We want to add a cable-operated disc brake caliper to our range, for road and touring bikes. These riders carry luggage and ride through winter. They want disc braking they can fix at the roadside, without hydraulics. It's a middle-priced product, about 200,000 a year. We machine, press and assemble in house, and have the usual outside suppliers: forges, foundries, plastics and rubber moulders, powder-metal firms, spring and fastener makers, extruders, heat treaters and platers.

It has to fit the standard 160 mm post mount: two M6 threads 74 mm apart, post faces 55.9 mm from the axle, the nearer bolt 1.9 mm from it. The rotor is 160 mm across and 1.8 mm thick, and the spokes leave 22 mm from its mid-plane. Frames aren't perfect, so allow for posts 1 mm off sideways and 1 degree out of true. Road levers pull a 1.6 mm wire in 5 mm housing: count on 18 mm of wire and 300 N in a hard squeeze. That must give at least 450 N of braking at the tyre, on a wheel of 340 mm radius. Long descents put about 300 W into one brake.

Riders must be able to take up the wear of either pad by hand, from new to worn out, in steps no coarser than 0.1 mm, and vibration mustn't shift the setting. Pads should change by hand with the caliper still on the bike. The brake must let go by itself, even with a long, dirty rear housing, and survive salt and grit. Keep it under 200 g with its mounting hardware.

## Design

**1. What the tyre asks of the pads**

- The pads' centre can sit 71 mm from the axle. 450 N at 340 mm then needs 450 × 340 / 71 = 2,155 N of drag, or 1,080 N a pad.
- With a lining friction of 0.4 that takes 2,700 N of clamp. I size for 3,000 N of clamp and 1,200 N of drag on each pad, which gives 2 × 1,200 × 71 / 340 = 501 N at the tyre.
- The wire gives 300 N, so the drive must multiply force at least ten times after friction.

**2. One pad moves, the other stands still**

Driving both pads would centre the rotor by itself. But the drive, arm and adjuster reach 44 mm from the rotor's mid-plane, and the spokes leave 22 mm. So the drive goes outboard only. It pushes its pad, bends the rotor against a fixed inboard pad, and leaves just that pad's adjuster on the spoke side.

**3. Rolling balls, not a sliding thread**

- The wire pulls an arm at 25.8 mm radius, a little more late in the swing, so 36 degrees take 16 to 17 mm of wire.
- Three 3.97 mm balls run in facing tracks at 8 mm radius, sloped 14 degrees. The lead is 2π × 8 × tan 14° = 12.5 mm a turn, so 36 degrees lifts 1.25 mm. The ideal force ratio is 2π × 25.8 / 12.53 = 12.9.
- A sliding ramp of the same slope, at a friction of 0.12, is about 66 % efficient. 3,000 N would take 354 N of wire, and we have 300. A slope gentle enough to pass, 11 degrees, lifts only 0.98 mm.
- Each pad runs 0.3 mm from the rotor. Closing both gaps uses 0.6 mm of the stroke and leaves 0.65 mm for flex.
- A dog on the arm ends the swing before the balls reach the ends of their tracks.

**4. Wear is taken up in the pads' own line**

Shortening the cable is the cheap way, but it spends ramp travel: 1.5 mm of wear against 1.25 mm of lift. So each pad gets a screw of 1 mm pitch with 2 mm of travel and a hand dial.

- Outboard, an M6 screw runs through the hollow cam and turns with it. Its foot swivels on a PTFE-faced disc, so the pad is pushed and not twisted.
- Inboard, an M14 × 1 foot screws through the body.
- Twelve clicks a turn make steps of 0.083 mm.

**5. A body in two halves**

A one-piece body would be stiffer. But no cutter makes the 22 mm ramp bore through a 3.5 mm rotor slot, and boring from outside needs a screwed cap that carries the clamp force. Split beside the rotor, the bore and both pad pockets open at the joint. Two M6 screws close it, about 12 mm above the pad axis.

The inboard jaw bends like a hook. It is 12.3 mm thick, and 8.8 mm where the rotor slot passes beside the pad pocket, with fillets of 1.5 mm at the rotor slot and 1 mm in the pocket. With 7.3 mm there, their stress is estimated at 240 MPa, the least yield of 6061-T6. Bending stress falls with the square of the thickness, so 8.8 mm brings it to 240 × (7.3 / 8.8)² = 165 MPa. The inboard adjuster sits 1.5 mm further out for it, in room that the spokes leave. Die-cast A380 yields at about 160 MPa, so both halves are forged.

**6. Pads that come out toward the hub**

Each pad has 2 mm of lining on a 2 mm steel backing, and is worn out at 0.5 mm. The backing's edges pass the drag to the pocket. A spring clip over the window latches under the pads' ears, and a tab at the hub side gives finger and thumb a grip. A spreader pushes both pads back from the rotor.

**7. Getting the arm home**

A torsion spring of 1.8 mm stainless wire, 2.6 turns, is wound up by 24 degrees at rest. That is about 236 N mm, or 9 N at the wire before play and friction. At full swing the wire is estimated at 1,200 MPa, close to what it bears, so I can't simply add preload. A small screw in the arm trims it.

**8. Posts that aren't true**

Slots 9 mm long on 6 mm bolts let the caliper slide 1.5 mm each way. Spherical washer pairs on both faces of each tab let it tilt about 2 degrees. The stack is 18 mm thick, so a 29 mm bolt puts 11 mm into the post.

**Making it at 200,000 a year**

- Bodies: 6061-T6, drop forged, milled, painted with bores and threads masked.
- Arm: A380, die cast, drilled, tapped and broached. It needs draft and even sections.
- Fixed ramp, drive cam, inboard foot: 16MnCr5, metal injection moulded. Six sloping tracks a caliper would be 1.2 million milled tracks a year. Both ramps are case hardened; the cam's threads stay soft.
- Adjusting screw, outboard foot, anchor and mounting bolts: 23MnB4, cold formed.
- Spherical washers: 6061-T6, coined and anodised.
- Backings, anchor plate, ball retainer, thrust disc, clip, spreader: stamped. The clip and spreader are 0.25 mm stainless strip with bends of 1 mm inside radius.
- Linings: pressed from powder and sintered onto the copper-plated backings.
- Dials and dust ring: injection moulded. The inboard dial sits on the hot foot, so it is PA6-GF30; the others are acetal.
- Boots: EPDM, compression moulded.
- Return spring and foot ring: 301 stainless wire, coiled. Arm nut: C10C steel, cold formed and tapped.
- Bought: balls, bush, wave spring, thrust washer, E-clip, body screws, preload screw, lock and flat washers.

**Putting it together**

1. Press the bush into the outboard body. Lay in the fixed ramp, retainer and balls, with grease.
2. Fit the adjusting screw, ring, thrust disc and foot to the cam, and insert it from the joint side.
3. Set the clip in place. Fit the inboard body with its foot and dial, then the two body screws.
4. Block the cam through the empty pocket. Add the return spring, wave spring, dust ring, thrust washer, arm, lock washer and nut.
5. Fit the outboard dial and its E-clip, the preload screw, and the anchor plate and bolt.
6. Push in both pads with their spreader from the hub side.
7. Add the boots, spherical washers, flat washers and mounting bolts.

**Check against the brief**

- Braking of 450 N: 501 N by calculation, if the lining holds 0.4. The wire needs 232 N without losses and an estimated 290 N with them, of 300 N. To be tested.
- Wire travel: to be tested. A full swing takes up to about 17 mm of 18 mm, which leaves little for the stretch of a long rear cable. That stretch, and how much of the swing the caliper's flex uses at 3,000 N, have to be worked out before release.
- Spoke room: met, 20.2 mm of 22 mm with the inboard foot backed right out.
- Post mount, its errors and the rotor: missed with the worst posts, otherwise to be tested. The pitch is 74 mm, with 1.5 mm each way and about 2 degrees, and at least 0.7 mm between the bodies and the rotor's faces. But with posts 1 mm too far inboard, the lower post's washers are only 0.5 mm from the rotor. Play in their holes can take 0.4 mm of that and 1 degree of lean another 0.3 mm, so they can touch it. Those washers must be made narrower on the rotor's side.
- Wear and steps: met, 2 mm of travel for 1.5 mm of wear, in 0.083 mm clicks.
- Settings under vibration: to be tested. The inboard dial's hooks and fingers are strained to an estimated 1 to 1.5 %, so first mouldings need a click test.
- Pad change by hand: to be tested; estimated at 25 to 35 N to pull out.
- 300 W descents: to be tested. The inboard dial's hub is estimated at 140 °C.
- Release with a dirty housing: to be tested, and the weakest point. With play, friction and a weak spring, an estimated 7 N is left at rest. If such a housing drags more than that, the return spring needs thicker wire and more turns, and the barrel room for them.
- Salt and grit: to be tested. The cam shields the ramps with a 0.15 mm gap and no rubber seal.
- Mass under 200 g: missed. The caliper is 191 g and its mounting hardware about 25 g. More than 16 g must come off the bodies before release, and where they can spare it has still to be worked out.
- Middle price: not costed.

Two more points. The jaw's fillets work at an estimated 165 MPa in the hardest stops, and a jaw that cracks takes the brake with it. Before release the jaw must pass a fatigue test, with the lighter bodies. The model doesn't have the mass saving yet. And only the screws locate the halves, to 0.2 mm each way, so each pad is guided in its own half.

design.py (build123d, millimetres) builds the pieces and their assembly, and ends with product, the parts list, where each made piece names the folder of its shop programs. Its other words: bodies: what moves as one, the first standing still; joins: how the copies of a body hold; joints: a tree, each at 0 in the pose drawn; holds_by: the pair that keeps a setting, or hand, or load; stops: copies that meet at the end of a range; couples: gears, screws, belts and cables; followers: pushed along until they touch; springs: their two ends; order: each copy with the way it comes from, and how far; show: about six seconds of the product at work; stands: false if it is held, hung or bolted down; mounted: what a wall, door or bench holds; planet: wheels on a carrier; part_of: the larger machine; limbs: a latch, tab or flap that bends as part of its piece; yearly: how many are made in a year; spec: the ratings, loads, sizes and flows of such a product. Part 1 of 2:

FILE: design.py
"""Cable-operated bicycle disc brake caliper with a ball ramp and a click adjuster for each pad."""
import math
from functools import cache

from build123d import *

# Pieces stand on the pad axis: z runs inboard from the bodies' joint, y away from the wheel's hub, x along the rotor's rim.
# Outlines are lists of corners (x, y, radius); turned profiles are lists of corners (r, z, radius).

# Post mount: two M6 bolts, 74 mm apart. In MOUNT, x runs from bolt to bolt and y = 0 is the tabs' front face.
POST_PITCH, POST_Z, POST_TILT, POST_SHIFT = 74, -7, 32, (2, 6)
MOUNT = Rot(0, 0, POST_TILT) * Pos(*POST_SHIFT)
TAB_END, TAB_T, TAB_W = 43.8, 5.8, 13.5
TAB_SEAT, TAB_STOCK, CORNER_R = 28.6, 1.4, 2.6
TABS = [(end * TAB_END, y, 2.5) for end, y in ((1, TAB_STOCK), (-1, TAB_STOCK), (-1, -TAB_T - TAB_STOCK), (1, -TAB_T - TAB_STOCK))]
SLOT_L, SLOT_W = 9, 6.6
BOLT_D, MOUNT_BOLT_L, ANCHOR_BOLT_L = 6, 29, 9
HEAD_D, HEAD_H, SOCKET_AF, SOCKET_DEPTH = 10, 5.8, 5.1, 3.4  # the socket of ISO 4762 M6, for a 5 mm key
CUP_D, CUP_PAIR, FLAT_WASHER_T = 12.4, 5.3, 1.6
CUP_SPHERE, CUP_CROWN, CUP_RIM, CUP_HOLE = 12, 3.2, 3.5, 6.8

# Rotor: 160 x 1.8 mm. On a PM160 mount its axle lies 1.9 beyond the lower bolt and 55.9 below the posts' faces
ROTOR_R, ROTOR_T, ROTOR_Z, AXLE_BEYOND, AXLE_BELOW = 80, 1.8, 1.6, 1.9, 55.9
AXLE = (MOUNT * Pos(-POST_PITCH / 2 - AXLE_BEYOND, -TAB_T - CUP_PAIR - AXLE_BELOW)).position
ROTOR_SLOT, ROTOR_ROOM, PAD_GAP = 3.5, 1, 0.3  # the gap beside the rotor is narrower than a pad's backing

# Bodies
DRAFT, JOINT_STOCK = 3.6, 1
OUTBOARD_SECTIONS = {
    JOINT_STOCK: [(23, 20, 4), (-28.8, 16.8, 10.5), (-28.3, -8, 6), (-22, -15.5, 8), (12, -15.5, 12), (23, 6, 12)],
    -7: [(22.2, 19.1, 4.5), (-27.5, 15.9, 9.5), (-23.5, -5, 7.5), (-16.5, -15, 10), (10.5, -15, 12), (21.5, 6.5, 12)],
    -13: [(21, 18, 6), (-24.5, 15, 9.5), (-19.5, -5, 9), (-12, -14.6, 11), (9.5, -14.6, 12), (19.5, 5, 12)],
    -21.5: [(14, 13.8, 13), (-13.6, 13.2, 14), (-14, -6, 13), (-6, -14, 13), (8.4, -14, 13), (14, -2, 11)]}
BARREL_END, BARREL_FACE_R = -20.5, 17
INBOARD_OUTLINE = [(23, 20, 4), (12.5, 20, 3.5), (9.7, 15, 2.5), (-11, 15, 2.5), (-13.9, 17.7, 4), (-28.8, 16.8, 10.5),
                   (-28, -17, 8), (-8, -15.3, 20), (12, -15.8, 12), (23, 6, 12)]
INBOARD_T, BOSS_FOOT, BOSS_R, BOSS_TOP, EDGE_R = 12.3, 20, 14, 14.8, 2.5
FLOOR_Y, RECESS_END, RECESS_BLEND = 13, -10, 2
RECESS = [(9, FLOOR_Y, CORNER_R), (18.8, 30, 0), (-26.9, 30, 0), (-9.7, FLOOR_Y, CORNER_R)]  # its rim is left sharp
WINDOW_X, OUTBOARD_FLOOR, INBOARD_FLOOR = 8.4, -4, 8
POCKET_X, POCKET_R, JAW_FILLET, SLOT_FILLET = 13, 2.1, 1, 1.5  # the inboard jaw has a fillet at each root
LEDGE_Y, LEDGE_R, LEDGE_SLOPE = 7, 0.8, 30  # the pocket's roof rises behind a ledge, so that the clip's hooks slide as its legs spread
POCKET_ROOF = LEDGE_Y + (POCKET_X - WINDOW_X) * math.tan(math.radians(LEDGE_SLOPE))
POCKET = [(POCKET_X, -22, 0), (POCKET_X, POCKET_ROOF, POCKET_R), (WINDOW_X, LEDGE_Y, LEDGE_R), (WINDOW_X, 19, 0),
          (-WINDOW_X, 19, 0), (-WINDOW_X, LEDGE_Y, LEDGE_R), (-POCKET_X, POCKET_ROOF, POCKET_R), (-POCKET_X, -22, 0)]
WINDOW = [(-WINDOW_X, 19, 0), (-WINDOW_X, LEDGE_Y + 2, CORNER_R), (WINDOW_X, LEDGE_Y + 2, CORNER_R), (WINDOW_X, 19, 0)]
UPPER_BOLT, LOWER_BOLT = (15.7, 12.8, -13), (-19.5, 11.2, -7)  # the middle of each head's seat
UPPER_BOLT_L, LOWER_BOLT_L = 25, 18
BOLT_HOLE, BOLT_SEAT_D = 6.4, 11  # clearance for M6 by ISO 273, fine series

# Cable stop, for a 1.6 mm wire and a 5 mm housing with its ferrule. In CABLE, z runs up the wire.
CABLE_ANGLE, CABLE_OFFSET, CABLE_Z = 16, 25.8, -20
CABLE = Rot(0, 0, CABLE_ANGLE) * Pos(0, CABLE_OFFSET, CABLE_Z) * Rot(0, 90, 0)
STOP_D, STOP_FROM, STOP_TO, NIPPLE_END = 8.8, 15, 31, 12.4
NIPPLE = [(3.2, NIPPLE_END, 0.4), (3.2, 13.5, 0.3), (2.7, 14, 0.3), (2.7, STOP_FROM)]  # the wire boot's bead
FERRULE_D, FERRULE_DEPTH, WIRE_HOLE = 5.9, 8, 2.5
WEB = [(5, 8, 0), (20.5, 8, 0), (18.5, 21, 8), (17.3, 31.5, 2), (8.6, 30, 2)]  # its edges are the dies' parting and stay sharp
WEB_BEVEL = [(7.3, 20.5, -11), (14, 33.5, -18), (-5, 20.5, -28)]  # three points of a plane
WEB_FACE = [(19.9, 2, 0), (20.3, -11.3, 7), (36, -20, 0), (36, 2, 0)]  # (y, z) of the room over the web
BLEND_R, BLEND_ROOTS = 2, [(7, 17.5, -8), (22, 13, -5), (-24, -6.5, -6), (-19, -13, -6)]  # where the web and the tabs meet the barrel
BOOT_FROM, BOOT_TO, BOOT_RIB_R, BOOT_RIB_PITCH, BOOT_GRIP = 26.2, 44.6, 5.9, 2.4, 0.45
BOOT_BORE = [(2.3, BOOT_TO), (2.3, BOOT_TO - 2), (STOP_D / 2 - BOOT_GRIP, STOP_TO + 1), (STOP_D / 2 - BOOT_GRIP, BOOT_FROM)]
WIRE_BOOT = [(4.3, STOP_FROM, 0.4), (4.3, 12.1, 0.5), (2.9, 11.4, 0.2), (4, 10.6, 0.2), (2.6, 9.2, 2), (2.6, 7.6, 0.3)]
WIRE_BOOT_BORE = [(0.7, 7.6), (0.7, 7.9), (1.3, 8.4), (1.5, NIPPLE_END - 0.3), *[(r - 0.3, *rest) for r, *rest in NIPPLE]]  # a thin lip wipes the wire and lets it run back

# Ball ramp: three 5/32 inch balls lift the cam 1.25 mm in its swing
BALL_D, BALL_Z, BALL_START = 3.97, -10, 39
TRACK_D, TRACK_LIFT, TRACK_R, TRACK_SLOPE, SWING = 4.08, 0.04, 8, 14, 36
TRACK_ARC = SWING / 2 + 3  # the arm meets its stop before the balls reach the tracks' ends
LEAD = math.tau * TRACK_R * math.tan(math.radians(TRACK_SLOPE))
BORE_D, BORE_END = 22, -13.5
RAMP_FACE, RAMP_HOLE, RAMP_PLAY = -10.3, 11, 0.08
PEG_D, PEG_HOLE, PEG_L, PEG_R, PEG_START = 2, 2.1, 1.5, 9.8, BALL_START - TRACK_ARC / 2 + 60  # three pegs key the fixed ramp to the bore's floor
SCALLOP_R, SCALLOP_AT, RETAINER_D, RETAINER_T = 7, 13.9, 21.4, 0.3
CAM_D, CAM_FACE, CAM_BACK, CAM_SHIELD = 21.7, -5.7, -9.7, 1.2  # the cam's round face shuts the greased ramp off from the pad pocket
BUSH_D, BUSH_BORE, BUSH_L = 12, 10, 6
SHAFT_D, SHAFT_END, JOURNAL_FROM, ROOT_R = BUSH_BORE - 0.04, -34.5, -10.3, 5.15
CAM_ROOT = [(ROOT_R, CAM_BACK, 0.5), (ROOT_R, JOURNAL_FROM)]
TEETH, TOOTH_ROOT, TOOTH_TIP, TOOTH_END, TOOTH_PLAY = 24, 8.1, 8.9, -28.6, 0.05  # the serration that drives the cam
NUT_D, NUT_PITCH, NUT_AF, NUT_H = 8, 0.75, 11, 4.5  # the nut only clamps the arm, at 5 N m with thread locker; its socket fits inside the arm's collar
NUT_RELIEF_D, NUT_RELIEF_W = 7, 1.3
LOCK_WASHER_T, THRUST_BORE, THRUST_D, THRUST_T = 0.5, 9, 15, 1
WAVE_BORE, WAVE_D, WAVE_FREE = 10.6, 13.6, 4.95

# Return spring, its seat and its preload screw
SPRING_WIRE, SPRING_R = 1.8, 10.2
LEG_Z, LEG_ANGLE, LEG_L, LEG_KINK, KINK_R, LEG_TIP, LEG_SEAT = -22.7, -10, 11.2, 52, 2.9, 3.1, 1.9
SPRING_TURNS, SPRING_FLOOR, SPRING_TAIL, SPRING_PRELOAD = 2.6, -15.2, 8, 24  # unwound, the leg still lies between lug and screw tip
SPRING_ROOM, TAIL_SLOT = (8.8, 11.9), 3  # the groove is narrow, so that the tail has a long wall to bear on
SPRING_START, SPRING_ANGLE = SPRING_FLOOR - SPRING_WIRE / 2, 180 + LEG_ANGLE + 360 * SPRING_TURNS
TAIL_ENDS = [Vector(SPRING_R + (SPRING_WIRE - TAIL_SLOT) / 2, y).rotate(Axis.Z, SPRING_ANGLE) for y in (4.5, SPRING_TAIL + 0.2)]
KINK = Rot(0, 0, LEG_ANGLE) * Pos(-SPRING_R, LEG_L, LEG_Z) * Rot(0, 0, LEG_KINK)
PRELOAD = KINK * Pos(-SPRING_WIRE / 2, LEG_SEAT) * Rot(0, -90, 0)  # z runs back from the preload screw's tip
PRELOAD_D, PRELOAD_PITCH, PRELOAD_L, PRELOAD_TRAVEL = 3, 0.5, 12, (-3, 1)
LUG_R, LUG_FROM, LUG_TO, LUG_EDGE_R = 2.4, 7.2, 10.7, 0.8
LUG_END = [(-3, -LUG_R - 0.15), (LUG_R, 0.1 - LUG_R, 2.2), (LUG_R, LUG_R - 0.1, 2.2), (-3, LUG_R + 0.15)]  # seen along the screw
DUST_R, DUST_T, DUST_END, DUST_GAP, DUST_GAP_AT = 12.3, 0.9, -20.2, 7, 152
DUST_ROOM_R, DUST_ROOM_FLOOR = DUST_R + 0.2, -18.5  # the groove's mouth is wider, for the dust ring
DUST_BORE_R, DUST_HUB_END = THRUST_D / 2 + 0.15, -22.1  # the dust ring's hub carries the spring's last turn

# Arm. In ANCHOR, z is the anchor bolt's axis, z = 0 the clamp face and y points inboard.
ARM_IN, ARM_OUT, ARM_PARTING, BLOCK_IN = -24.5, -29, -27.5, -19
HUB_R, CAST_DRAFT = 14, 2.5
ARM_SEAT = ARM_IN - 0.5  # a recess for the thrust washer and the dust ring
SHOULDER = ARM_SEAT + THRUST_T
# The end of the swing: a dog on the arm runs in a rebate of the barrel and meets its end
DOG_R, DOG_W, DOG_TOP, DOG_FROM, DOG_ARC = 16, 4.4, -18, 214, 14
REBATE_W, REBATE_FLOOR, REBATE_FROM, REBATE_ARC = 5, -16.3, 179.6, 56
ARM_NOSE = [(-24.6, 19.2, 4), (-33.8, 4.6, 2), (-27, 0.4, 2)]
ARM_OUTLINE = [(0, 11.5, 0), (-10.5, 19.2, 18), *ARM_NOSE, (-21, 5.2, 3), (-11, -3, 0)]
BLOCK_OUTLINE = [(-14.6, 19.2, 2), *ARM_NOSE, (-19.6, 13, 4), (-14.6, 14.8, 1.8)]
NUB_OUTLINE = [(-30.2, 5.3, 0.9), (-27.3, 3.3, 0.9), (-28.4, 1.7, 0.9), (-31.3, 3.7, 0.9)]
ANCHOR_ANGLE, ANCHOR_R, ANCHOR_SHIFT, ANCHOR_DEPTH = 146, 29.6, 7, 9.4
ANCHOR = Rot(0, 0, ANCHOR_ANGLE) * Pos(ANCHOR_R, ANCHOR_SHIFT, ARM_IN) * Rot(90, 0, 0) * Rot(0, 90, 0)
PLATE_T, PLATE_W, PLATE_IN, PLATE_OUT = 2, 10.4, BLOCK_IN - ARM_IN + 0.1, 5.2
PLATE_LEG, PLATE_BEND, PLATE_HOLE = 4.5, 1, 6.2
PLATE_END = [(PLATE_W / 2, 2.8 - PLATE_OUT, 3), (2.4, -PLATE_OUT, 0)]
CHANNEL_W, CHANNEL_DEPTH = 1.9, 0.5  # for the wire, which stands proud even when it is pinched flat
CHANNEL = [(11, 1, 0), (11, -CHANNEL_DEPTH, 0), (-10, -CHANNEL_DEPTH, 6), (-15, -5 - CHANNEL_DEPTH, 0), (-15, 1, 0)]
COLLAR_R, COLLAR_BORE, COLLAR_END = 10.8, 17.6, -32.8

# Pads, spreader and clip. A strip's path is its flats and bends, from its middle.
BACKING_T, LINING_T = 2, 2  # a pad is worn out at 0.5 of lining
PAD_BACK, PAD_X, PAD_TOP = ROTOR_T / 2 + PAD_GAP + LINING_T + BACKING_T, POCKET_X - 0.15, 6.6
PAD_EAR = [(2.6, 8, 1), (4.4, 12.7, 1), (7.8, 11.9, 1), (5.8, 9.9, 1), (5.8, PAD_TOP, 1)]
PAD_TAB = [(3, -7.5, 2), (3, -23.5, 2)]  # a grip for finger and thumb
BACKING = [*PAD_EAR, (PAD_X, PAD_TOP, 1.5), (PAD_X, -7.5, 1.5), *PAD_TAB]  # right half
LINING = [(4, 6.3, 1), (10.2, 3.5, 1), (10.2, -6.5, 1.5)]
STUD_D, STUD_H, STUD_PITCH, STUD_PLAY = 3.5, 1.2, 13.5, 0.03  # two studs key the lining to its backing
STRIP_T, STRIP_BEND = 0.25, 1
# Each leg of the clip catches 0.45 under the pads' ears, flares at 12 degrees to lead them in, and ends in two hooks that are sprung behind the pocket's ledge
CLIP_PATH, CLIP_PRELOAD = [(4.6, 38), (0.6, -84), (0.7, -89), (1.3, 57), (1.8, 100), (1.5, 0)], 4
CLIP_Z, CLIP_LEG = (OUTBOARD_FLOOR + INBOARD_FLOOR) / 2, 5.7  # the clip's middle, and half the width of a leg
CLIP_NOTCH, CLIP_HOOK = (2, 9.8), (4.8, 8.2)  # half the width and the height: of the notch for the rotor, and over the hooks
CLIP_OUTLINE = [(3.3, 9, 0), (6.4, CLIP_LEG, 0.6), (11, CLIP_LEG, 0)]  # a quarter, in plan
CLIP_OPENING = [(2.5, 4.9, 0.8), (4.2, 1.9, 0.8)]  # it stops short of the first bend
SPREADER_TOP, SPREADER_PATH, SPREADER_PRELOAD = 10.3, [(0.15, -79), (9.5, 0)], 10
SPREADER = [(1.5, 11, 0), (1.5, 8.2, 0.3), (4.4, 8, 1), (12.2, 4.5, 1), (12.2, 0, 0), (10.7, 0, 0), (10.7, 3.7, 1), (4.1, 6.6, 1)]  # its tips press level with the pad axis

# Both adjusters: twelve clicks a turn, 1 mm a turn
ADJUST_PITCH, ADJUST_TRAVEL, CLICKS, NOTCH_D = 1, 2, 12, 3

# Outboard adjuster: a screw through the cam, with a swivel foot and a dial that clicks on the arm's collar.
# The screw's head bears on a slippery disc in the foot, so that the foot's drag can't turn the thread.
FOOT_FACE = ROTOR_Z - PAD_BACK
FOOT_D, FOOT_BACK, FOOT_HUB, FOOT_END, FOOT_SOCKET, FOOT_FLOOR = 14, -5.4, 8, -7.7, 6.1, -5
DISC_D, DISC_T = 6, 0.5
RING_D, RING_WIRE, RING_ARC, RING_Z = 6.5, 0.5, 310, -6.6  # the ring sinks into the screw's groove and springs out into the foot's
RING_GROOVE, RING_GROOVE_W = 5, 0.7
SCREW_D, SCREW_THREAD_END, SCREW_COLLAR, SCREW_COLLAR_Z = 6, -19, 7, (-7.9, -8.6)
CAM_BORE, CAM_THREAD, COLLAR_SEAT = 5, (-10.5, -21), -8.8
CAM_RECESS = [(4.25, CAM_FACE), (4.2, -8.1), (3.7, -8.1), (3.7, COLLAR_SEAT)]
KNOB_R, KNOB_FROM = 12.4, ARM_OUT - ADJUST_TRAVEL
KNOB_FLUTES, KNOB_FLUTE_R, KNOB_FLUTE_DEPTH = 8, 3, 0.3
KNOB_BORE, KNOB_HUB, KNOB_TOP, KNOB_PLAY = 11.15, -36.6, -41.1, 0.15
KNOB_FINGER, KNOB_ROOT, KNOB_CLICK, KNOB_PRELOAD = 2.6, 5.5, 0.35, 0.13
KNOB_ROOM = [(0, KNOB_HUB), (3.6, KNOB_HUB), (3.7, -37.6, 0.4), (KNOB_BORE, -34.9, 0.6), (KNOB_BORE + 0.1, KNOB_FROM)]
TAIL_D, TAIL_SQUARE, TAIL_HEAD, TAIL_END = 4.7, 3.3, 3.2, -42.7
E_CLIP_D, E_CLIP_T, E_GROOVE = 6, 0.6, (2.3, 0.65)  # DIN 6799 2.3

# Inboard adjuster: a threaded foot whose star slides in a dial that snaps and clicks on the body's lip
PLUG_D, PLUG_FACE, PLUG_THREAD_END, PLUG_NOSE, PLUG_END, PLUG_HOLLOW = 14, ROTOR_Z + PAD_BACK, 14.2, 12.4, 15.8, (4.4, 6.5)
PLUG_STOP, STAR_HOLE, CAP_R, CAP_TOP = 16.3, 9.2, 9, 17.5  # backed out, the foot's nose meets the bottom of the body's tapped hole
PLUG_TAP_END = PLUG_STOP - 1.5 * ADJUST_PITCH
PLUG_RELIEF_D, PLUG_RELIEF_W, PLUG_RELIEF_FROM = PLUG_D + 0.3, 3, PLUG_TAP_END - 2 * ADJUST_PITCH  # the tap's lead and the end of the foot's thread run free in a relief
STEM_END, STAR_TIP, STAR_ROOT, STAR_FLUTE = 21.3, 4.3, 3.25, 2.4
TORX_TIP, TORX_ROOT, TORX_FLUTE, TORX_DEPTH = 2.27, 1.65, 0.8, 3  # hexalobular socket T25
LIP_R, NECK_R, LIP_FROM, LIP_TO, LIP_CHAMFER = 12.9, 12.2, 15.9, 16.9, 0.6
CLICK_DEPTH, CLICK_PRELOAD, NOSE_R = 0.15, 0.05, 0.7
NOTCH_R = LIP_R - CLICK_DEPTH + NOTCH_D / 2
DIAL_R, DIAL_BORE, DIAL_FROM, DIAL_ROOF, FINGER_ROOF, DIAL_FACE = 14.7, 13.15, 15, 17.8, 18, 18.8
FINGERS, FINGER_START, FINGER_HALF, SLIT_W, SLIT_ROOT = 6, 105, 7, 1.2, 10.5
DIAL_ROOM = [(0, DIAL_ROOF), (11.3, DIAL_ROOF), (11.9, FINGER_ROOF), (DIAL_BORE - 0.1, FINGER_ROOF, 0.3), (DIAL_BORE + 0.08, DIAL_FROM)]
HOOK_SLIT_W, HOOK_SLIT_ROOT = 0.7, 12
HOOK_TOP, HOOK_W, HOOK_CATCH = LIP_FROM - 0.1, 2.4, 0.3
HOOKS = [Rot(0, 0, 360 / FINGERS * (k + third / 3)) for k in range(FINGERS) for third in (1, 2)]

UP = (Align.CENTER, Align.CENTER, Align.MIN)
DOWN = (Align.CENTER, Align.CENTER, Align.MAX)


def outline(corners, plane=Plane.XY):
    """A polygon with a radius at each corner."""
    with BuildSketch() as sketch:
        Polygon(*[c[:2] for c in corners], align=None)
        for x, y, *radius in corners:
            if any(radius):
                fillet(sketch.vertices().sort_by_distance((x, y, 0))[0], radius[0])
    face = sketch.face()
    return plane * (face if face.normal_at().Z > 0 else -face)


def both_sides(half):
    return half + [(-x, *rest) for x, *rest in reversed(half)]


def all_round(quarter):
    return both_sides(quarter + [(x, -y, r) for x, y, r in reversed(quarter)])


def level(z):
    return Plane.XY.offset(z)


def turned(corners):
    """A body of revolution about z, from corners (r, z, radius)."""
    with BuildPart() as body:
        revolve(outline(corners, Plane.XZ), Axis.Z)
    return body.part


def drafted(face, height, angle):
    """A prism along z that narrows away from the face."""
    with BuildPart() as prism:
        extrude(face, height, dir=(0, 0, 1))
        draft(prism.faces().filter_by(Plane.XY, reverse=True), level(face.center().Z), math.copysign(angle, height))
    return prism.part


def softened(face, height, angle, radius):
    """A drafted prism whose far edge is rounded."""
    prism = drafted(face, height, angle)
    return prism.fillet(radius, prism.faces().sort_by(Axis.Z)[-1 if height > 0 else 0].edges())


def star(tip, root, flute):
    """A circle with six round flutes."""
    with BuildSketch() as sketch:
        Circle(tip)
        with PolarLocations(root + flute, 6):
            Circle(flute, mode=Mode.SUBTRACT)
    return sketch.sketch


def hexagon(across_flats, plane):
    with BuildSketch(plane) as sketch:
        RegularPolygon(across_flats / 2, 6, major_radius=False)
    return sketch.sketch


def serration(play=0):
    """The corners of the teeth that key the arm to the cam. One gap a track is filled, so that the arm goes on in time only."""
    third = (TOOTH_TIP, TOOTH_TIP) + (TOOTH_ROOT, TOOTH_TIP) * (TEETH // 3 - 1)
    return [tuple(Vector((d + play) / 2, 0).rotate(Axis.Z, 180 / TEETH * k))[:2] for k, d in enumerate(third * 3)]


def arc_slot(start, arc, width, z):
    """A round-ended band on the dog's circle."""
    with BuildSketch() as sketch:
        with BuildLine(mode=Mode.PRIVATE):
            middle = CenterArc((0, 0), DOG_R, start, arc)
        SlotArc(middle, width)
    face = sketch.face()
    return level(z) * (face if face.normal_at().Z > 0 else -face)

def strip_line(path, height):
    """The middle line of one half of a spring strip, from its flats and bends."""
    with BuildLine() as middle:
        at, way = Vector(0, height), Vector(1, 0)
        for flat, bend in path:
            at = Line(at, at + way * flat) @ 1
            if bend:
                at, way = JernArc(at, way, STRIP_BEND + STRIP_T / 2, bend) @ 1, way.rotate(Axis.Z, bend)
    return middle.edges()


def strip_section(path, height):
    with BuildSketch() as sketch:
        trace(strip_line(path, height), STRIP_T)
        mirror(about=Plane.YZ)
    return sketch.sketch

def tracks(way):
    """The room that the balls sweep in the fixed ramp (way = 1) or in the cam (way = -1)."""
    places = [Rot(0, 0, -way * a) * Pos(TRACK_R, 0, BALL_Z + way * (TRACK_LIFT + LEAD * a / 360)) for a in (0, TRACK_ARC / 2, TRACK_ARC)]
    path = Edge.make_three_point_arc(*[p.position for p in places])
    with BuildPart() as track:
        sweep(Face(Wire.make_circle(TRACK_D / 2, Plane(path @ 0, z_dir=path % 0))), path)
        for end, out in ((0, -1), (1, 1)):
            add(Solid.make_sphere(TRACK_D / 2, Plane(path @ end, z_dir=(path % end) * out), angle1=0))
    return [Rot(0, 0, BALL_START + 120 * k) * track.part for k in range(3)]


def web_blank():
    with BuildPart() as blank:
        extrude(outline(WEB, level(JOINT_STOCK)), BARREL_END - JOINT_STOCK - 0.3, taper=3)
    return blank.part


def over_web():
    with BuildPart() as room:
        extrude(outline(WEB_FACE, Plane.YZ), 30)
        extrude(Face(Wire.make_polygon(WEB_BEVEL)), 30, dir=(0.1, -0.03, 1))
    return room.part


@cache
def outboard_forging():
    with BuildPart() as forging:
        loft([outline(corners, level(z)) for z, corners in OUTBOARD_SECTIONS.items()])
        add(web_blank() - over_web())
        add(CABLE * turned([(0, NIPPLE_END - 0.3), *NIPPLE, (STOP_D / 2, STOP_FROM + 0.2, 0.5),
                            (STOP_D / 2, STOP_TO, 1), (0, STOP_TO + 0.4)]))
        add(MOUNT * softened(outline(TABS, level(JOINT_STOCK)), -TAB_W - JOINT_STOCK, 3, 1.5))
        fillet([forging.edges().sort_by_distance(root)[0] for root in BLEND_ROOTS], BLEND_R)
    return forging.part


def tab_seats():
    """What is milled off both faces of both tabs, for the washers; each outline runs anticlockwise."""
    far = TAB_END + 4
    return [[(end * TAB_SEAT, y + side * 6, 0), (end * TAB_SEAT, y, CORNER_R), (end * far, y, 0)][::end * side] + [(end * far, y + side * 6, 0)]
            for end in (1, -1) for y, side in ((0, 1), (-TAB_T, -1))]


def make_outboard_body():
    with BuildPart() as body:
        add(outboard_forging())
        split(bisect_by=Plane.XY, keep=Keep.BOTTOM)
        recess = extrude(outline(RECESS), RECESS_END, mode=Mode.PRIVATE)
        add(recess.fillet(RECESS_BLEND, recess.faces().sort_by(Axis.Z)[0].edges()), mode=Mode.SUBTRACT)
        extrude(outline(POCKET), OUTBOARD_FLOOR, mode=Mode.SUBTRACT)
        Cylinder(BORE_D / 2, -BORE_END, align=DOWN, mode=Mode.SUBTRACT)
        with PolarLocations(PEG_R, 3, PEG_START):
            Cylinder(PEG_HOLE / 2, -SPRING_FLOOR, align=DOWN, mode=Mode.SUBTRACT)
        Hole(BUSH_D / 2)
        with Locations((0, 0, BARREL_END)):
            Cylinder(BARREL_FACE_R, 3, align=DOWN, mode=Mode.SUBTRACT)
        with BuildSketch(level(SPRING_FLOOR)):
            Circle(SPRING_ROOM[1])
            Circle(SPRING_ROOM[0], mode=Mode.SUBTRACT)
            SlotCenterPoint((TAIL_ENDS[0] + TAIL_ENDS[1]) / 2, TAIL_ENDS[1], TAIL_SLOT)
        extrude(amount=-8, mode=Mode.SUBTRACT)
        with BuildSketch(level(DUST_ROOM_FLOOR)):
            Circle(DUST_ROOM_R)
            Circle(SPRING_R, mode=Mode.SUBTRACT)
        extrude(amount=-4, mode=Mode.SUBTRACT)
        extrude(arc_slot(REBATE_FROM, REBATE_ARC, REBATE_W, REBATE_FLOOR), -8, mode=Mode.SUBTRACT)
        with Locations(UPPER_BOLT, LOWER_BOLT):
            Cylinder(BOLT_HOLE / 2, 30, mode=Mode.SUBTRACT)
            Cylinder(BOLT_SEAT_D / 2, 15, align=DOWN, mode=Mode.SUBTRACT)
        extrude([MOUNT * outline(seat) for seat in tab_seats()], -TAB_W - 0.5, mode=Mode.SUBTRACT)
        with BuildSketch(Plane(MOUNT * Pos(0, 0, POST_Z) * Rot(-90, 0, 0))):
            with GridLocations(POST_PITCH, 0, 2, 1):
                SlotOverall(SLOT_L, SLOT_W, rotation=90)
        extrude(amount=-TAB_T, mode=Mode.SUBTRACT)
        with Locations(CABLE * Pos(0, 0, STOP_TO - FERRULE_DEPTH)):
            Cylinder(FERRULE_D / 2, FERRULE_DEPTH + 1, align=UP, mode=Mode.SUBTRACT)
            Cone(0, FERRULE_D / 2, 0.3 * FERRULE_D, align=DOWN, mode=Mode.SUBTRACT)
            Cylinder(WIRE_HOLE / 2, 12, align=DOWN, mode=Mode.SUBTRACT)
    return body.part


@cache
def inboard_forging():
    with BuildPart() as forging:
        add(drafted(outline(INBOARD_OUTLINE, level(-JOINT_STOCK)), LIP_TO + 2, DRAFT))
        add(turned([(0, -1), (40, -1), (40, INBOARD_T), (BOSS_FOOT, INBOARD_T, 4), (BOSS_R, BOSS_TOP + 0.5, 3), (0, BOSS_TOP + 0.5)]), mode=Mode.INTERSECT)
        sides = [f for f in forging.faces() if abs(f.bounding_box().min.Z + JOINT_STOCK) < 0.01 and f.bounding_box().max.Z > 0]
        fillet([e for f in sides for e in f.edges() if e.bounding_box().min.Z > INBOARD_T - 0.1], EDGE_R)
        add(turned([(0, -JOINT_STOCK), (LIP_R + 1.5, -JOINT_STOCK), (LIP_R + 0.5, CAP_TOP + JOINT_STOCK, 1), (0, CAP_TOP + JOINT_STOCK)]))
    return forging.part


def make_inboard_body():
    with BuildPart() as body:
        add(inboard_forging())
        split(bisect_by=Plane.XY)
        with Locations(AXLE):
            add(turned([(0, 0), (ROTOR_R + ROTOR_ROOM, 0), (ROTOR_R + ROTOR_ROOM, ROTOR_SLOT, SLOT_FILLET), (0, ROTOR_SLOT)]), mode=Mode.SUBTRACT)
        pocket = extrude(outline(POCKET), INBOARD_FLOOR, mode=Mode.PRIVATE)
        add(pocket.fillet(JAW_FILLET, pocket.faces().sort_by(Axis.Z)[-1].edges()), mode=Mode.SUBTRACT)
        extrude(outline(WINDOW), INBOARD_FLOOR, mode=Mode.SUBTRACT)
        extrude(outline(RECESS), LIP_TO, mode=Mode.SUBTRACT)
        add(turned([(NECK_R, BOSS_TOP), (20, BOSS_TOP), (20, 20), (0, 20), (0, CAP_TOP), (CAP_R, CAP_TOP), (CAP_R, LIP_TO), (LIP_R - LIP_CHAMFER, LIP_TO),
                    (LIP_R, LIP_TO - LIP_CHAMFER), (LIP_R, LIP_FROM), (NECK_R, LIP_FROM)]), mode=Mode.SUBTRACT)
        with Locations((0, 0, BOSS_TOP)), PolarLocations(NOTCH_R, CLICKS, FINGER_START):
            Cylinder(NOTCH_D / 2, 3, align=UP, mode=Mode.SUBTRACT)
        Cylinder(PLUG_D / 2, PLUG_RELIEF_FROM, align=UP, mode=Mode.SUBTRACT)
        with Locations((0, 0, PLUG_RELIEF_FROM)):
            Cylinder(PLUG_RELIEF_D / 2, PLUG_RELIEF_W, align=UP, mode=Mode.SUBTRACT)
        Cylinder((PLUG_D - ADJUST_PITCH) / 2, PLUG_STOP, align=UP, mode=Mode.SUBTRACT)
        Hole(STAR_HOLE / 2)
        with Locations(UPPER_BOLT[:2], LOWER_BOLT[:2]):
            Hole(BOLT_D / 2)
    return body.part


def preload_lug():
    plan = [tuple((PRELOAD * Pos(0, side * 4, at)).position)[:2] for side, at in ((1, LUG_FROM), (-1, LUG_FROM), (-1, LUG_TO), (1, LUG_TO))]
    with BuildPart() as lug:
        add(drafted(outline(plan, level(ARM_IN - 1)), 6, CAST_DRAFT))
        extrude(PRELOAD * outline(LUG_END), PRELOAD_L, mode=Mode.INTERSECT)
        fillet(lug.edges().filter_by(GeomType.ELLIPSE), LUG_EDGE_R)
    return lug.part


@cache
def arm_casting():
    parting = level(ARM_PARTING)
    with BuildPart() as arm:
        with BuildSketch(parting) as plan:
            Circle(HUB_R)
            add(outline(ARM_OUTLINE))
            add(arc_slot(DOG_FROM, DOG_ARC, DOG_W + 2, 0))
            fillet([v for v in plan.vertices() if v.X < 0 and abs(math.hypot(v.X, v.Y) - HUB_R) < 0.01], 3)
        for face_z, angle, radius in ((ARM_IN, CAST_DRAFT, 0.8), (ARM_OUT, 2 * CAST_DRAFT, 1)):
            add(softened(plan.sketch.face(), face_z - ARM_PARTING, angle, radius))
        add(softened(outline(BLOCK_OUTLINE, parting), BLOCK_IN - ARM_PARTING, CAST_DRAFT, 1.1))
        add(softened(outline(NUB_OUTLINE, level(BLOCK_IN - 2)), PLATE_T + 2, CAST_DRAFT, 0.6))
        add(turned([(0, ARM_SEAT), (DUST_R + 0.1, ARM_SEAT, 0.3), (DUST_R + 0.2, ARM_IN), (0, ARM_IN)]), mode=Mode.SUBTRACT)
        add(softened(arc_slot(DOG_FROM, DOG_ARC, DOG_W, ARM_SEAT), DOG_TOP - ARM_SEAT, CAST_DRAFT, 0.6))
        add(preload_lug())
        add(turned([(COLLAR_BORE / 2 - 0.7, ARM_PARTING), (COLLAR_BORE / 2 - 0.7, ARM_OUT), (COLLAR_BORE / 2, ARM_OUT, 0.6), (COLLAR_BORE / 2 + 0.3, COLLAR_END),
                    (COLLAR_R - 0.25, COLLAR_END), (COLLAR_R + 0.15, ARM_OUT), (COLLAR_R, ARM_PARTING)]))
        with Locations((0, 0, ARM_OUT)), PolarLocations(COLLAR_R - KNOB_CLICK + NOTCH_D / 2, CLICKS):
            Cone(NOTCH_D / 2 + 0.15, NOTCH_D / 2, 4, align=DOWN, mode=Mode.SUBTRACT)
        with Locations(ANCHOR):
            Box(22, 20, 5, align=UP, mode=Mode.SUBTRACT)  # clamp face
        extrude(ANCHOR * Pos(0, BLOCK_IN - ARM_IN) * outline(CHANNEL, Plane.XZ), CHANNEL_W, both=True, mode=Mode.SUBTRACT)
    return arm.part


def make_arm():
    with BuildPart() as arm:
        add(arm_casting())
        with Locations(ANCHOR):
            Cylinder(BOLT_D / 2, ANCHOR_DEPTH, align=DOWN, mode=Mode.SUBTRACT)
        with Locations(PRELOAD):
            Cylinder(PRELOAD_D / 2, PRELOAD_L + 6, align=UP, mode=Mode.SUBTRACT)
        extrude(outline(serration(TOOTH_PLAY), level(ARM_SEAT)), ARM_OUT - ARM_SEAT, mode=Mode.SUBTRACT)
    return arm.part


def make_anchor_plate():
    with BuildPart() as plate:
        extrude(outline([(-PLATE_OUT, 0), (PLATE_IN, 0, PLATE_BEND), (PLATE_IN, -PLATE_LEG), (PLATE_IN + PLATE_T, -PLATE_LEG), (PLATE_IN + PLATE_T, PLATE_T, PLATE_BEND + PLATE_T),
                         (-PLATE_OUT, PLATE_T)], Plane.YZ), PLATE_W / 2, both=True)
        extrude(outline(both_sides(PLATE_END) + [(-PLATE_W / 2, 9, 0), (PLATE_W / 2, 9, 0)]), 6, both=True, mode=Mode.INTERSECT)
        Hole(PLATE_HOLE / 2)
    return plate.part


def bolt_head():
    return [(HEAD_D / 2, 0, 0.4), (HEAD_D / 2, 3.4, 6), (3.5, HEAD_H, 0.6), (0, HEAD_H)]


def make_bolt(length):
    with BuildPart() as bolt:
        add(turned([(0, -length), (BOLT_D / 2 - 0.8, -length), (BOLT_D / 2, 0.8 - length), (BOLT_D / 2, 0), *bolt_head()]))
        extrude(hexagon(SOCKET_AF, level(HEAD_H)), -SOCKET_DEPTH, mode=Mode.SUBTRACT)
    return bolt.part


def make_mounting_bolt():
    return make_bolt(MOUNT_BOLT_L)


def make_anchor_bolt():
    return make_bolt(ANCHOR_BOLT_L)


def make_convex_washer():
    with BuildPart() as washer:
        Cylinder(CUP_D / 2, CUP_CROWN, align=UP)
        with Locations((0, 0, CUP_CROWN - CUP_SPHERE)):
            Sphere(CUP_SPHERE, mode=Mode.INTERSECT)
        Hole(CUP_HOLE / 2)
    return washer.part


def make_concave_washer():
    with BuildPart() as washer:
        with Locations((0, 0, CUP_PAIR)):
            Cylinder(CUP_D / 2, CUP_RIM, align=DOWN)
        with Locations((0, 0, CUP_CROWN - CUP_SPHERE)):
            Sphere(CUP_SPHERE, mode=Mode.SUBTRACT)
        Hole(CUP_HOLE / 2)
    return washer.part


def make_fixed_ramp():
    with BuildPart() as ramp:
        add(turned([(RAMP_HOLE / 2 + 0.05, RAMP_FACE), (BORE_D / 2 - RAMP_PLAY, RAMP_FACE), (BORE_D / 2 - RAMP_PLAY - 0.03, BORE_END), (RAMP_HOLE / 2, BORE_END)]))
        with Locations((0, 0, BORE_END)), PolarLocations(PEG_R, 3, PEG_START):
            Cone(PEG_D / 2 - 0.02, PEG_D / 2, PEG_L, align=DOWN)
        add(tracks(1), mode=Mode.SUBTRACT)
    return ramp.part


def cam_shape(shaft, bore):
    """The cam with its tracks and serration, round a shaft and a bore that are given as corners (r, z)."""
    with BuildPart() as cam:
        add(turned([(0, CAM_FACE), (CAM_D / 2, CAM_FACE), (CAM_D / 2 - 0.05, CAM_BACK), *shaft, (0, SHAFT_END)]))
        lead_in = turned([(0, SHOULDER), (SHAFT_D / 2, SHOULDER), (SHAFT_D / 2, TOOTH_END + 1), (TOOTH_ROOT / 2 + 0.1, TOOTH_END), (0, TOOTH_END)])
        add(drafted(outline(serration(), level(SHOULDER)), TOOTH_END - SHOULDER, 0.3) & lead_in)
        add(turned([(0, CAM_FACE), *CAM_RECESS, (SCREW_D / 2 + 0.15, COLLAR_SEAT), (SCREW_D / 2 + 0.1, CAM_THREAD[0]), *bore, (0, SHAFT_END)]), mode=Mode.SUBTRACT)
        with Locations((0, 0, CAM_FACE - CAM_SHIELD)), PolarLocations(SCALLOP_AT, 3, BALL_START + TRACK_ARC / 2 + 60):
            Cone(SCALLOP_R + 0.05, SCALLOP_R, CAM_FACE - CAM_BACK, align=DOWN, mode=Mode.SUBTRACT)  # grease pockets
        add(tracks(-1), mode=Mode.SUBTRACT)
    return cam.part


def make_drive_cam():
    relief = TOOTH_END - NUT_RELIEF_W
    shaft = [*CAM_ROOT, (SHAFT_D / 2, JOURNAL_FROM), (SHAFT_D / 2, SHOULDER), (NUT_RELIEF_D / 2, SHOULDER), (NUT_RELIEF_D / 2, relief), (NUT_D / 2, relief),
             (NUT_D / 2, SHAFT_END + 0.5), (NUT_D / 2 - 0.5, SHAFT_END)]
    return cam_shape(shaft, [(SCREW_D / 2, CAM_THREAD[0]), (SCREW_D / 2, CAM_THREAD[1]), (CAM_BORE / 2, CAM_THREAD[1]), (CAM_BORE / 2, SHAFT_END)])


def make_ball_retainer():
    with BuildPart() as retainer:
        Cylinder(RETAINER_D / 2, RETAINER_T)
        Hole(RAMP_HOLE / 2 + 0.2)
        with PolarLocations(TRACK_R, 3, BALL_START):
            Hole(BALL_D / 2 + 0.05)
    return retainer.part

def make_arm_nut():
    with BuildPart() as nut:
        extrude(hexagon(NUT_AF, Plane.XY), NUT_H)
        add(turned([(NUT_D / 2, 0), *nut_chamfers(), (NUT_D / 2, NUT_H)]), mode=Mode.INTERSECT)
    return nut.part


def nut_chamfers():
    return [(NUT_AF / 2, 0), (0.58 * NUT_AF, 0.5), (0.58 * NUT_AF, NUT_H - 0.5), (NUT_AF / 2, NUT_H)]

def screw_head():
    """The adjusting screw from its collar to its tip."""
    return [(SCREW_D / 2, SCREW_COLLAR_Z[1]), (SCREW_COLLAR / 2, SCREW_COLLAR_Z[1], 0.2), (SCREW_COLLAR / 2, SCREW_COLLAR_Z[0], 0.2), (SCREW_D / 2, SCREW_COLLAR_Z[0]),
            (SCREW_D / 2, FOOT_FLOOR - DISC_T, 0.2), (0, FOOT_FLOOR - DISC_T)]


def make_adjusting_screw():
    with BuildPart() as screw:
        add(turned([(0, KNOB_HUB), (TAIL_D / 2, KNOB_HUB), (TAIL_D / 2, SCREW_THREAD_END), (SCREW_D / 2, SCREW_THREAD_END + 0.7), *screw_head()]))
        with Locations((0, 0, KNOB_HUB)):
            Box(TAIL_SQUARE, TAIL_SQUARE, KNOB_HUB - KNOB_TOP, align=DOWN)
            Cylinder(TAIL_HEAD / 2, KNOB_HUB - TAIL_END, align=DOWN)
        add(Pos(0, 0, KNOB_TOP - E_GROOVE[1]) * make_ring(E_GROOVE[0], SCREW_D, E_GROOVE[1]), mode=Mode.SUBTRACT)
        add(Pos(0, 0, RING_Z - RING_GROOVE_W / 2) * make_ring(RING_GROOVE, SCREW_COLLAR, RING_GROOVE_W), mode=Mode.SUBTRACT)
    return screw.part


def foot_profile():
    return [(0, FOOT_FLOOR), (FOOT_SOCKET / 2, FOOT_FLOOR), (FOOT_SOCKET / 2, FOOT_END + 0.5), (RING_D / 2 + 0.1, FOOT_END), (FOOT_HUB / 2, FOOT_END, 0.2),
            (FOOT_HUB / 2, FOOT_BACK, 0.2), (FOOT_D / 2, FOOT_BACK, 0.4), (FOOT_D / 2, FOOT_FACE, 0.4), (0, FOOT_FACE)]


def make_outboard_foot():
    with BuildPart() as foot:
        add(turned(foot_profile()))
        with Locations((0, 0, RING_Z)):
            Cylinder(RING_D / 2, RING_GROOVE_W, mode=Mode.SUBTRACT)
    return foot.part


def make_thrust_disc():
    with BuildPart() as disc:
        Cylinder(DISC_D / 2, DISC_T, align=UP)
    return disc.part


def make_foot_ring():
    with BuildPart() as ring:
        Torus((RING_D - RING_WIRE) / 2, RING_WIRE / 2, major_angle=RING_ARC, align=None)
    return ring.part


def make_inboard_foot(plug_d=PLUG_D):
    with BuildPart() as foot:
        add(drafted((level(PLUG_END) * Rot(0, 0, FINGER_START) * star(STAR_TIP, STAR_ROOT, STAR_FLUTE)).face(), STEM_END - PLUG_END, 0.4))
        add(turned([(0, PLUG_END), (STAR_TIP + 1, PLUG_END), (STAR_TIP + 1, STEM_END - 2.6), (STAR_ROOT + 0.1, STEM_END), (0, STEM_END)]), mode=Mode.INTERSECT)
        add(turned([(0, PLUG_FACE + PLUG_HOLLOW[1]), (PLUG_HOLLOW[0], PLUG_FACE + PLUG_HOLLOW[1], 0.8), (PLUG_HOLLOW[0] + 0.3, PLUG_FACE), (PLUG_D / 2 - 0.7, PLUG_FACE),
                    (plug_d / 2, PLUG_FACE + 0.7), (PLUG_D / 2, PLUG_THREAD_END - 0.3), (PLUG_NOSE / 2, PLUG_THREAD_END + 0.5), (PLUG_NOSE / 2 - 0.02, PLUG_END, 0.3), (0, PLUG_END)]))
        extrude(level(STEM_END) * Rot(0, 0, FINGER_START) * star(TORX_TIP, TORX_ROOT, TORX_FLUTE), -TORX_DEPTH, mode=Mode.SUBTRACT)
        with Locations((0, 0, STEM_END)):
            Cone(TORX_ROOT - 0.1, TORX_TIP + 0.3, 0.7, align=DOWN, mode=Mode.SUBTRACT)
    return foot.part


def dial_windows():
    """The openings over the hooks."""
    with BuildPart() as windows:
        with BuildSketch(level(HOOK_TOP)):
            with Locations(*HOOKS), Locations((DIAL_BORE - 0.45, 0)):
                Rectangle(1.3, HOOK_W + 0.2)
        extrude(amount=4, taper=-1)
    return windows.part


def make_inboard_dial():
    hook = outline([(LIP_R - HOOK_CATCH, HOOK_TOP), (LIP_R - HOOK_CATCH, HOOK_TOP - 0.25), (LIP_R + 0.1, DIAL_FROM), (DIAL_BORE + 0.3, DIAL_FROM), (DIAL_BORE + 0.3, HOOK_TOP)], Plane.XZ)
    with BuildPart() as dial:
        add(turned([(DIAL_R, DIAL_FROM), (DIAL_R - 0.1, DIAL_FACE, 0.5), (11.6, DIAL_FACE), (11.3, DIAL_FACE - 0.2), (7, DIAL_FACE - 0.2, 4),
                    (4.8, DIAL_FACE + 0.4, 1), (0, DIAL_FACE + 0.4), *DIAL_ROOM]))
        extrude(level(DIAL_ROOF) * star(STAR_TIP + 0.15, STAR_ROOT + 0.15, STAR_FLUTE - 0.15), 2, mode=Mode.SUBTRACT)
        for place in HOOKS:
            extrude(place * hook, HOOK_W / 2, both=True)
        add(dial_windows(), mode=Mode.SUBTRACT)
        with BuildSketch(level(DIAL_FROM + 0.6)):
            with Locations(*HOOKS), Locations((DIAL_R + 0.45, 0)):
                Circle(0.8)
        extrude(amount=4, taper=-1, mode=Mode.SUBTRACT)  # grip flutes
        with BuildSketch(level(DIAL_FROM)):
            for side in (1, -1):
                with PolarLocations(SLIT_ROOT + 3, FINGERS, side * FINGER_HALF):
                    Rectangle(6, SLIT_W)
            with PolarLocations(HOOK_SLIT_ROOT + 2, FINGERS, 180 / FINGERS):
                Rectangle(4, HOOK_SLIT_W)
        extrude(amount=4, taper=-0.7, mode=Mode.SUBTRACT)
        with Locations((0, 0, LIP_FROM)), PolarLocations(LIP_R - CLICK_DEPTH - CLICK_PRELOAD + NOSE_R, 2):
            Cylinder(NOSE_R, DIAL_FACE - LIP_FROM - 0.5, align=UP)  # two opposite fingers have a nose
    return dial.part


def make_outboard_dial():
    with BuildPart() as dial:
        add(turned([(KNOB_R + 0.15, KNOB_FROM), (KNOB_R + 0.05, -35.9, 1.3), (4, -39), (3.9, KNOB_TOP, 0.4), (0, KNOB_TOP), *KNOB_ROOM]))
        Box(TAIL_SQUARE + KNOB_PLAY, TAIL_SQUARE + KNOB_PLAY, -KNOB_TOP, align=DOWN, mode=Mode.SUBTRACT)
        with BuildSketch(level(KNOB_FROM)):
            with GridLocations(2 * KNOB_ROOT + 8, KNOB_FINGER + SLIT_W, 2, 2):
                Rectangle(8, SLIT_W)
            with PolarLocations(KNOB_R - KNOB_FLUTE_DEPTH + KNOB_FLUTE_R, KNOB_FLUTES, 180 / KNOB_FLUTES):
                Circle(KNOB_FLUTE_R)
        extrude(amount=-8, taper=-0.7, mode=Mode.SUBTRACT)  # slits and grip flutes
        with Locations((0, 0, KNOB_FROM)), PolarLocations(COLLAR_R - KNOB_CLICK - KNOB_PRELOAD + 1, 2):
            Cone(1.03, 0.97, 4.4, align=DOWN)
    return dial.part


def make_dust_ring():
    floor = ARM_SEAT + DUST_T
    with BuildPart() as ring:
        add(turned([(DUST_BORE_R, ARM_SEAT), (DUST_R - 0.1, ARM_SEAT, 0.3), (DUST_R, DUST_END), (DUST_R - DUST_T, DUST_END), (DUST_R - DUST_T - 0.1, floor, 0.4),
                    (SPRING_ROOM[0], floor, 0.4), (SPRING_ROOM[0] - 0.05, DUST_HUB_END), (DUST_BORE_R + 0.1, DUST_HUB_END)]))
        with BuildSketch(level(floor)):
            with PolarLocations(DUST_R - DUST_T, 1, LEG_ANGLE + DUST_GAP_AT):
                Rectangle(4, DUST_GAP)
        extrude(amount=4, taper=-1, mode=Mode.SUBTRACT)  # for the spring's leg
    return ring.part


def make_return_spring():
    rise, start = SPRING_START - LEG_Z, Rot(0, 0, SPRING_ANGLE) * Pos(SPRING_R, 0, SPRING_START)
    coil = start * Pos(-SPRING_R, 0) * Rot(180, 0, 0) * Helix(rise / SPRING_TURNS, rise, SPRING_R)
    with BuildLine() as leg:
        FilletPolyline(coil @ 1, KINK.position, (KINK * Pos(0, LEG_TIP)).position, radius=KINK_R)
    wire = Face(Wire.make_circle(SPRING_WIRE / 2, Plane.XZ))
    with BuildPart() as spring:
        extrude(start * wire, SPRING_TAIL, dir=(start * Pos(0, 1)).position - start.position)
        sweep(start * wire, coil, is_frenet=True)
        sweep(Pos(coil @ 1) * Rot(0, 0, LEG_ANGLE) * wire, leg.wire())
    return spring.part


def make_pad_backing():
    with BuildPart() as backing:
        extrude(outline(both_sides(BACKING)), BACKING_T)
        with GridLocations(STUD_PITCH, 0, 2, 1):
            Hole(STUD_D / 2)
    return backing.part


def make_pad_lining():
    with BuildPart() as lining:
        extrude(outline(both_sides(LINING), level(BACKING_T)), LINING_T)
        with Locations((0, 0, BACKING_T)), GridLocations(STUD_PITCH, 0, 2, 1):
            Cylinder(STUD_D / 2 - STUD_PLAY, STUD_H, align=DOWN)
    return lining.part


def make_pad_spreader():
    with BuildPart() as spreader:
        extrude(Plane.ZY * strip_section(SPREADER_PATH, SPREADER_TOP - STRIP_T / 2), POCKET_X, both=True)
        extrude(outline(both_sides(SPREADER)), 5, both=True, mode=Mode.INTERSECT)
    return spreader.part


def make_pad_clip():
    with BuildPart() as clip:
        extrude(strip_section(CLIP_PATH, FLOOR_Y + STRIP_T / 2), 10, both=True)
        extrude(outline(all_round(CLIP_OUTLINE), Plane.XZ), -20, mode=Mode.INTERSECT)
        extrude(outline(all_round(CLIP_OPENING), Plane.XZ), -20, mode=Mode.SUBTRACT)
        with Locations((0, 0, CLIP_LEG + 2), (0, 0, -CLIP_LEG - 2)):
            Box(2 * POCKET_X, 2 * FLOOR_Y - 2, 4, mode=Mode.SUBTRACT)  # the legs pass into the window
        Box(2 * POCKET_X, 2 * CLIP_NOTCH[1], 2 * CLIP_NOTCH[0], mode=Mode.SUBTRACT)
        with Locations((0, 0, CLIP_HOOK[0] + 2), (0, 0, -CLIP_HOOK[0] - 2)):
            Box(2 * POCKET_X, 2 * CLIP_HOOK[1], 4, mode=Mode.SUBTRACT)
    return clip.part


def make_housing_boot():
    ribs = [corner for z in (BOOT_FROM + k * BOOT_RIB_PITCH for k in range(3)) for corner in ((BOOT_RIB_R, z, 0.5), (BOOT_RIB_R, z + 1.4, 0.5), (BOOT_RIB_R - 0.6, z + 1.9, 0.3))]
    return turned([*ribs[:-1], (5, 32.8), (3.1, BOOT_TO, 0.3), *BOOT_BORE])


def make_wire_boot():
    return turned(WIRE_BOOT + WIRE_BOOT_BORE)


# Bought parts
def make_cap_screw(length):
    with BuildPart() as screw:
        add(turned([(0, -length), (2.4, -length), (3, 0.6 - length), (3, 0), (5, 0), (5, 5.4), (4.5, 6), (0, 6)]))
        extrude(hexagon(SOCKET_AF, level(6)), -3.3, mode=Mode.SUBTRACT)
    return screw.part


def make_preload_screw():
    with BuildPart() as screw:
        add(turned([(0, -PRELOAD_L), (1.15, -PRELOAD_L), (PRELOAD_D / 2, 0.35 - PRELOAD_L), (PRELOAD_D / 2, 0), (0, 0)]))
        extrude(hexagon(1.5, Plane.XY), -2, mode=Mode.SUBTRACT)
    return screw.part


def make_ring(bore, outside, height):
    return turned([(bore / 2, 0), (outside / 2, 0), (outside / 2, height), (bore / 2, height)])


def make_e_clip():
    with BuildPart() as clip:
        Cylinder(E_CLIP_D / 2, E_CLIP_T, align=UP)
        Hole(E_GROOVE[0] / 2)
        extrude(outline(both_sides([(0.97, 0), (0.97, 0.8), (1.3, E_CLIP_D / 2)])), E_CLIP_T, mode=Mode.SUBTRACT)
    return clip.part


CALIPER = Pos(0, 0, TAB_END) * Location(Plane(origin=(0, 0, 0), x_dir=(0, 0, 1), z_dir=(0, -1, 0))) * MOUNT.inverse()
POSTS = [CALIPER * MOUNT * Pos(end * POST_PITCH / 2, 0, POST_Z) * Rot(-90, 0, 0) for end in (1, -1)]
CUPS = [post * side for post in POSTS for side in (Pos(), Pos(0, 0, -TAB_T) * Rot(180, 0, 0))]
SEATS = [Rot(0, 0, BALL_START + 120 * k) * Pos(TRACK_R, 0, BALL_Z) for k in range(3)]
PADS = [CALIPER * Pos(0, 0, ROTOR_Z) * Rot(0, turn, 0) * Pos(0, 0, -PAD_BACK) for turn in (0, 180)]
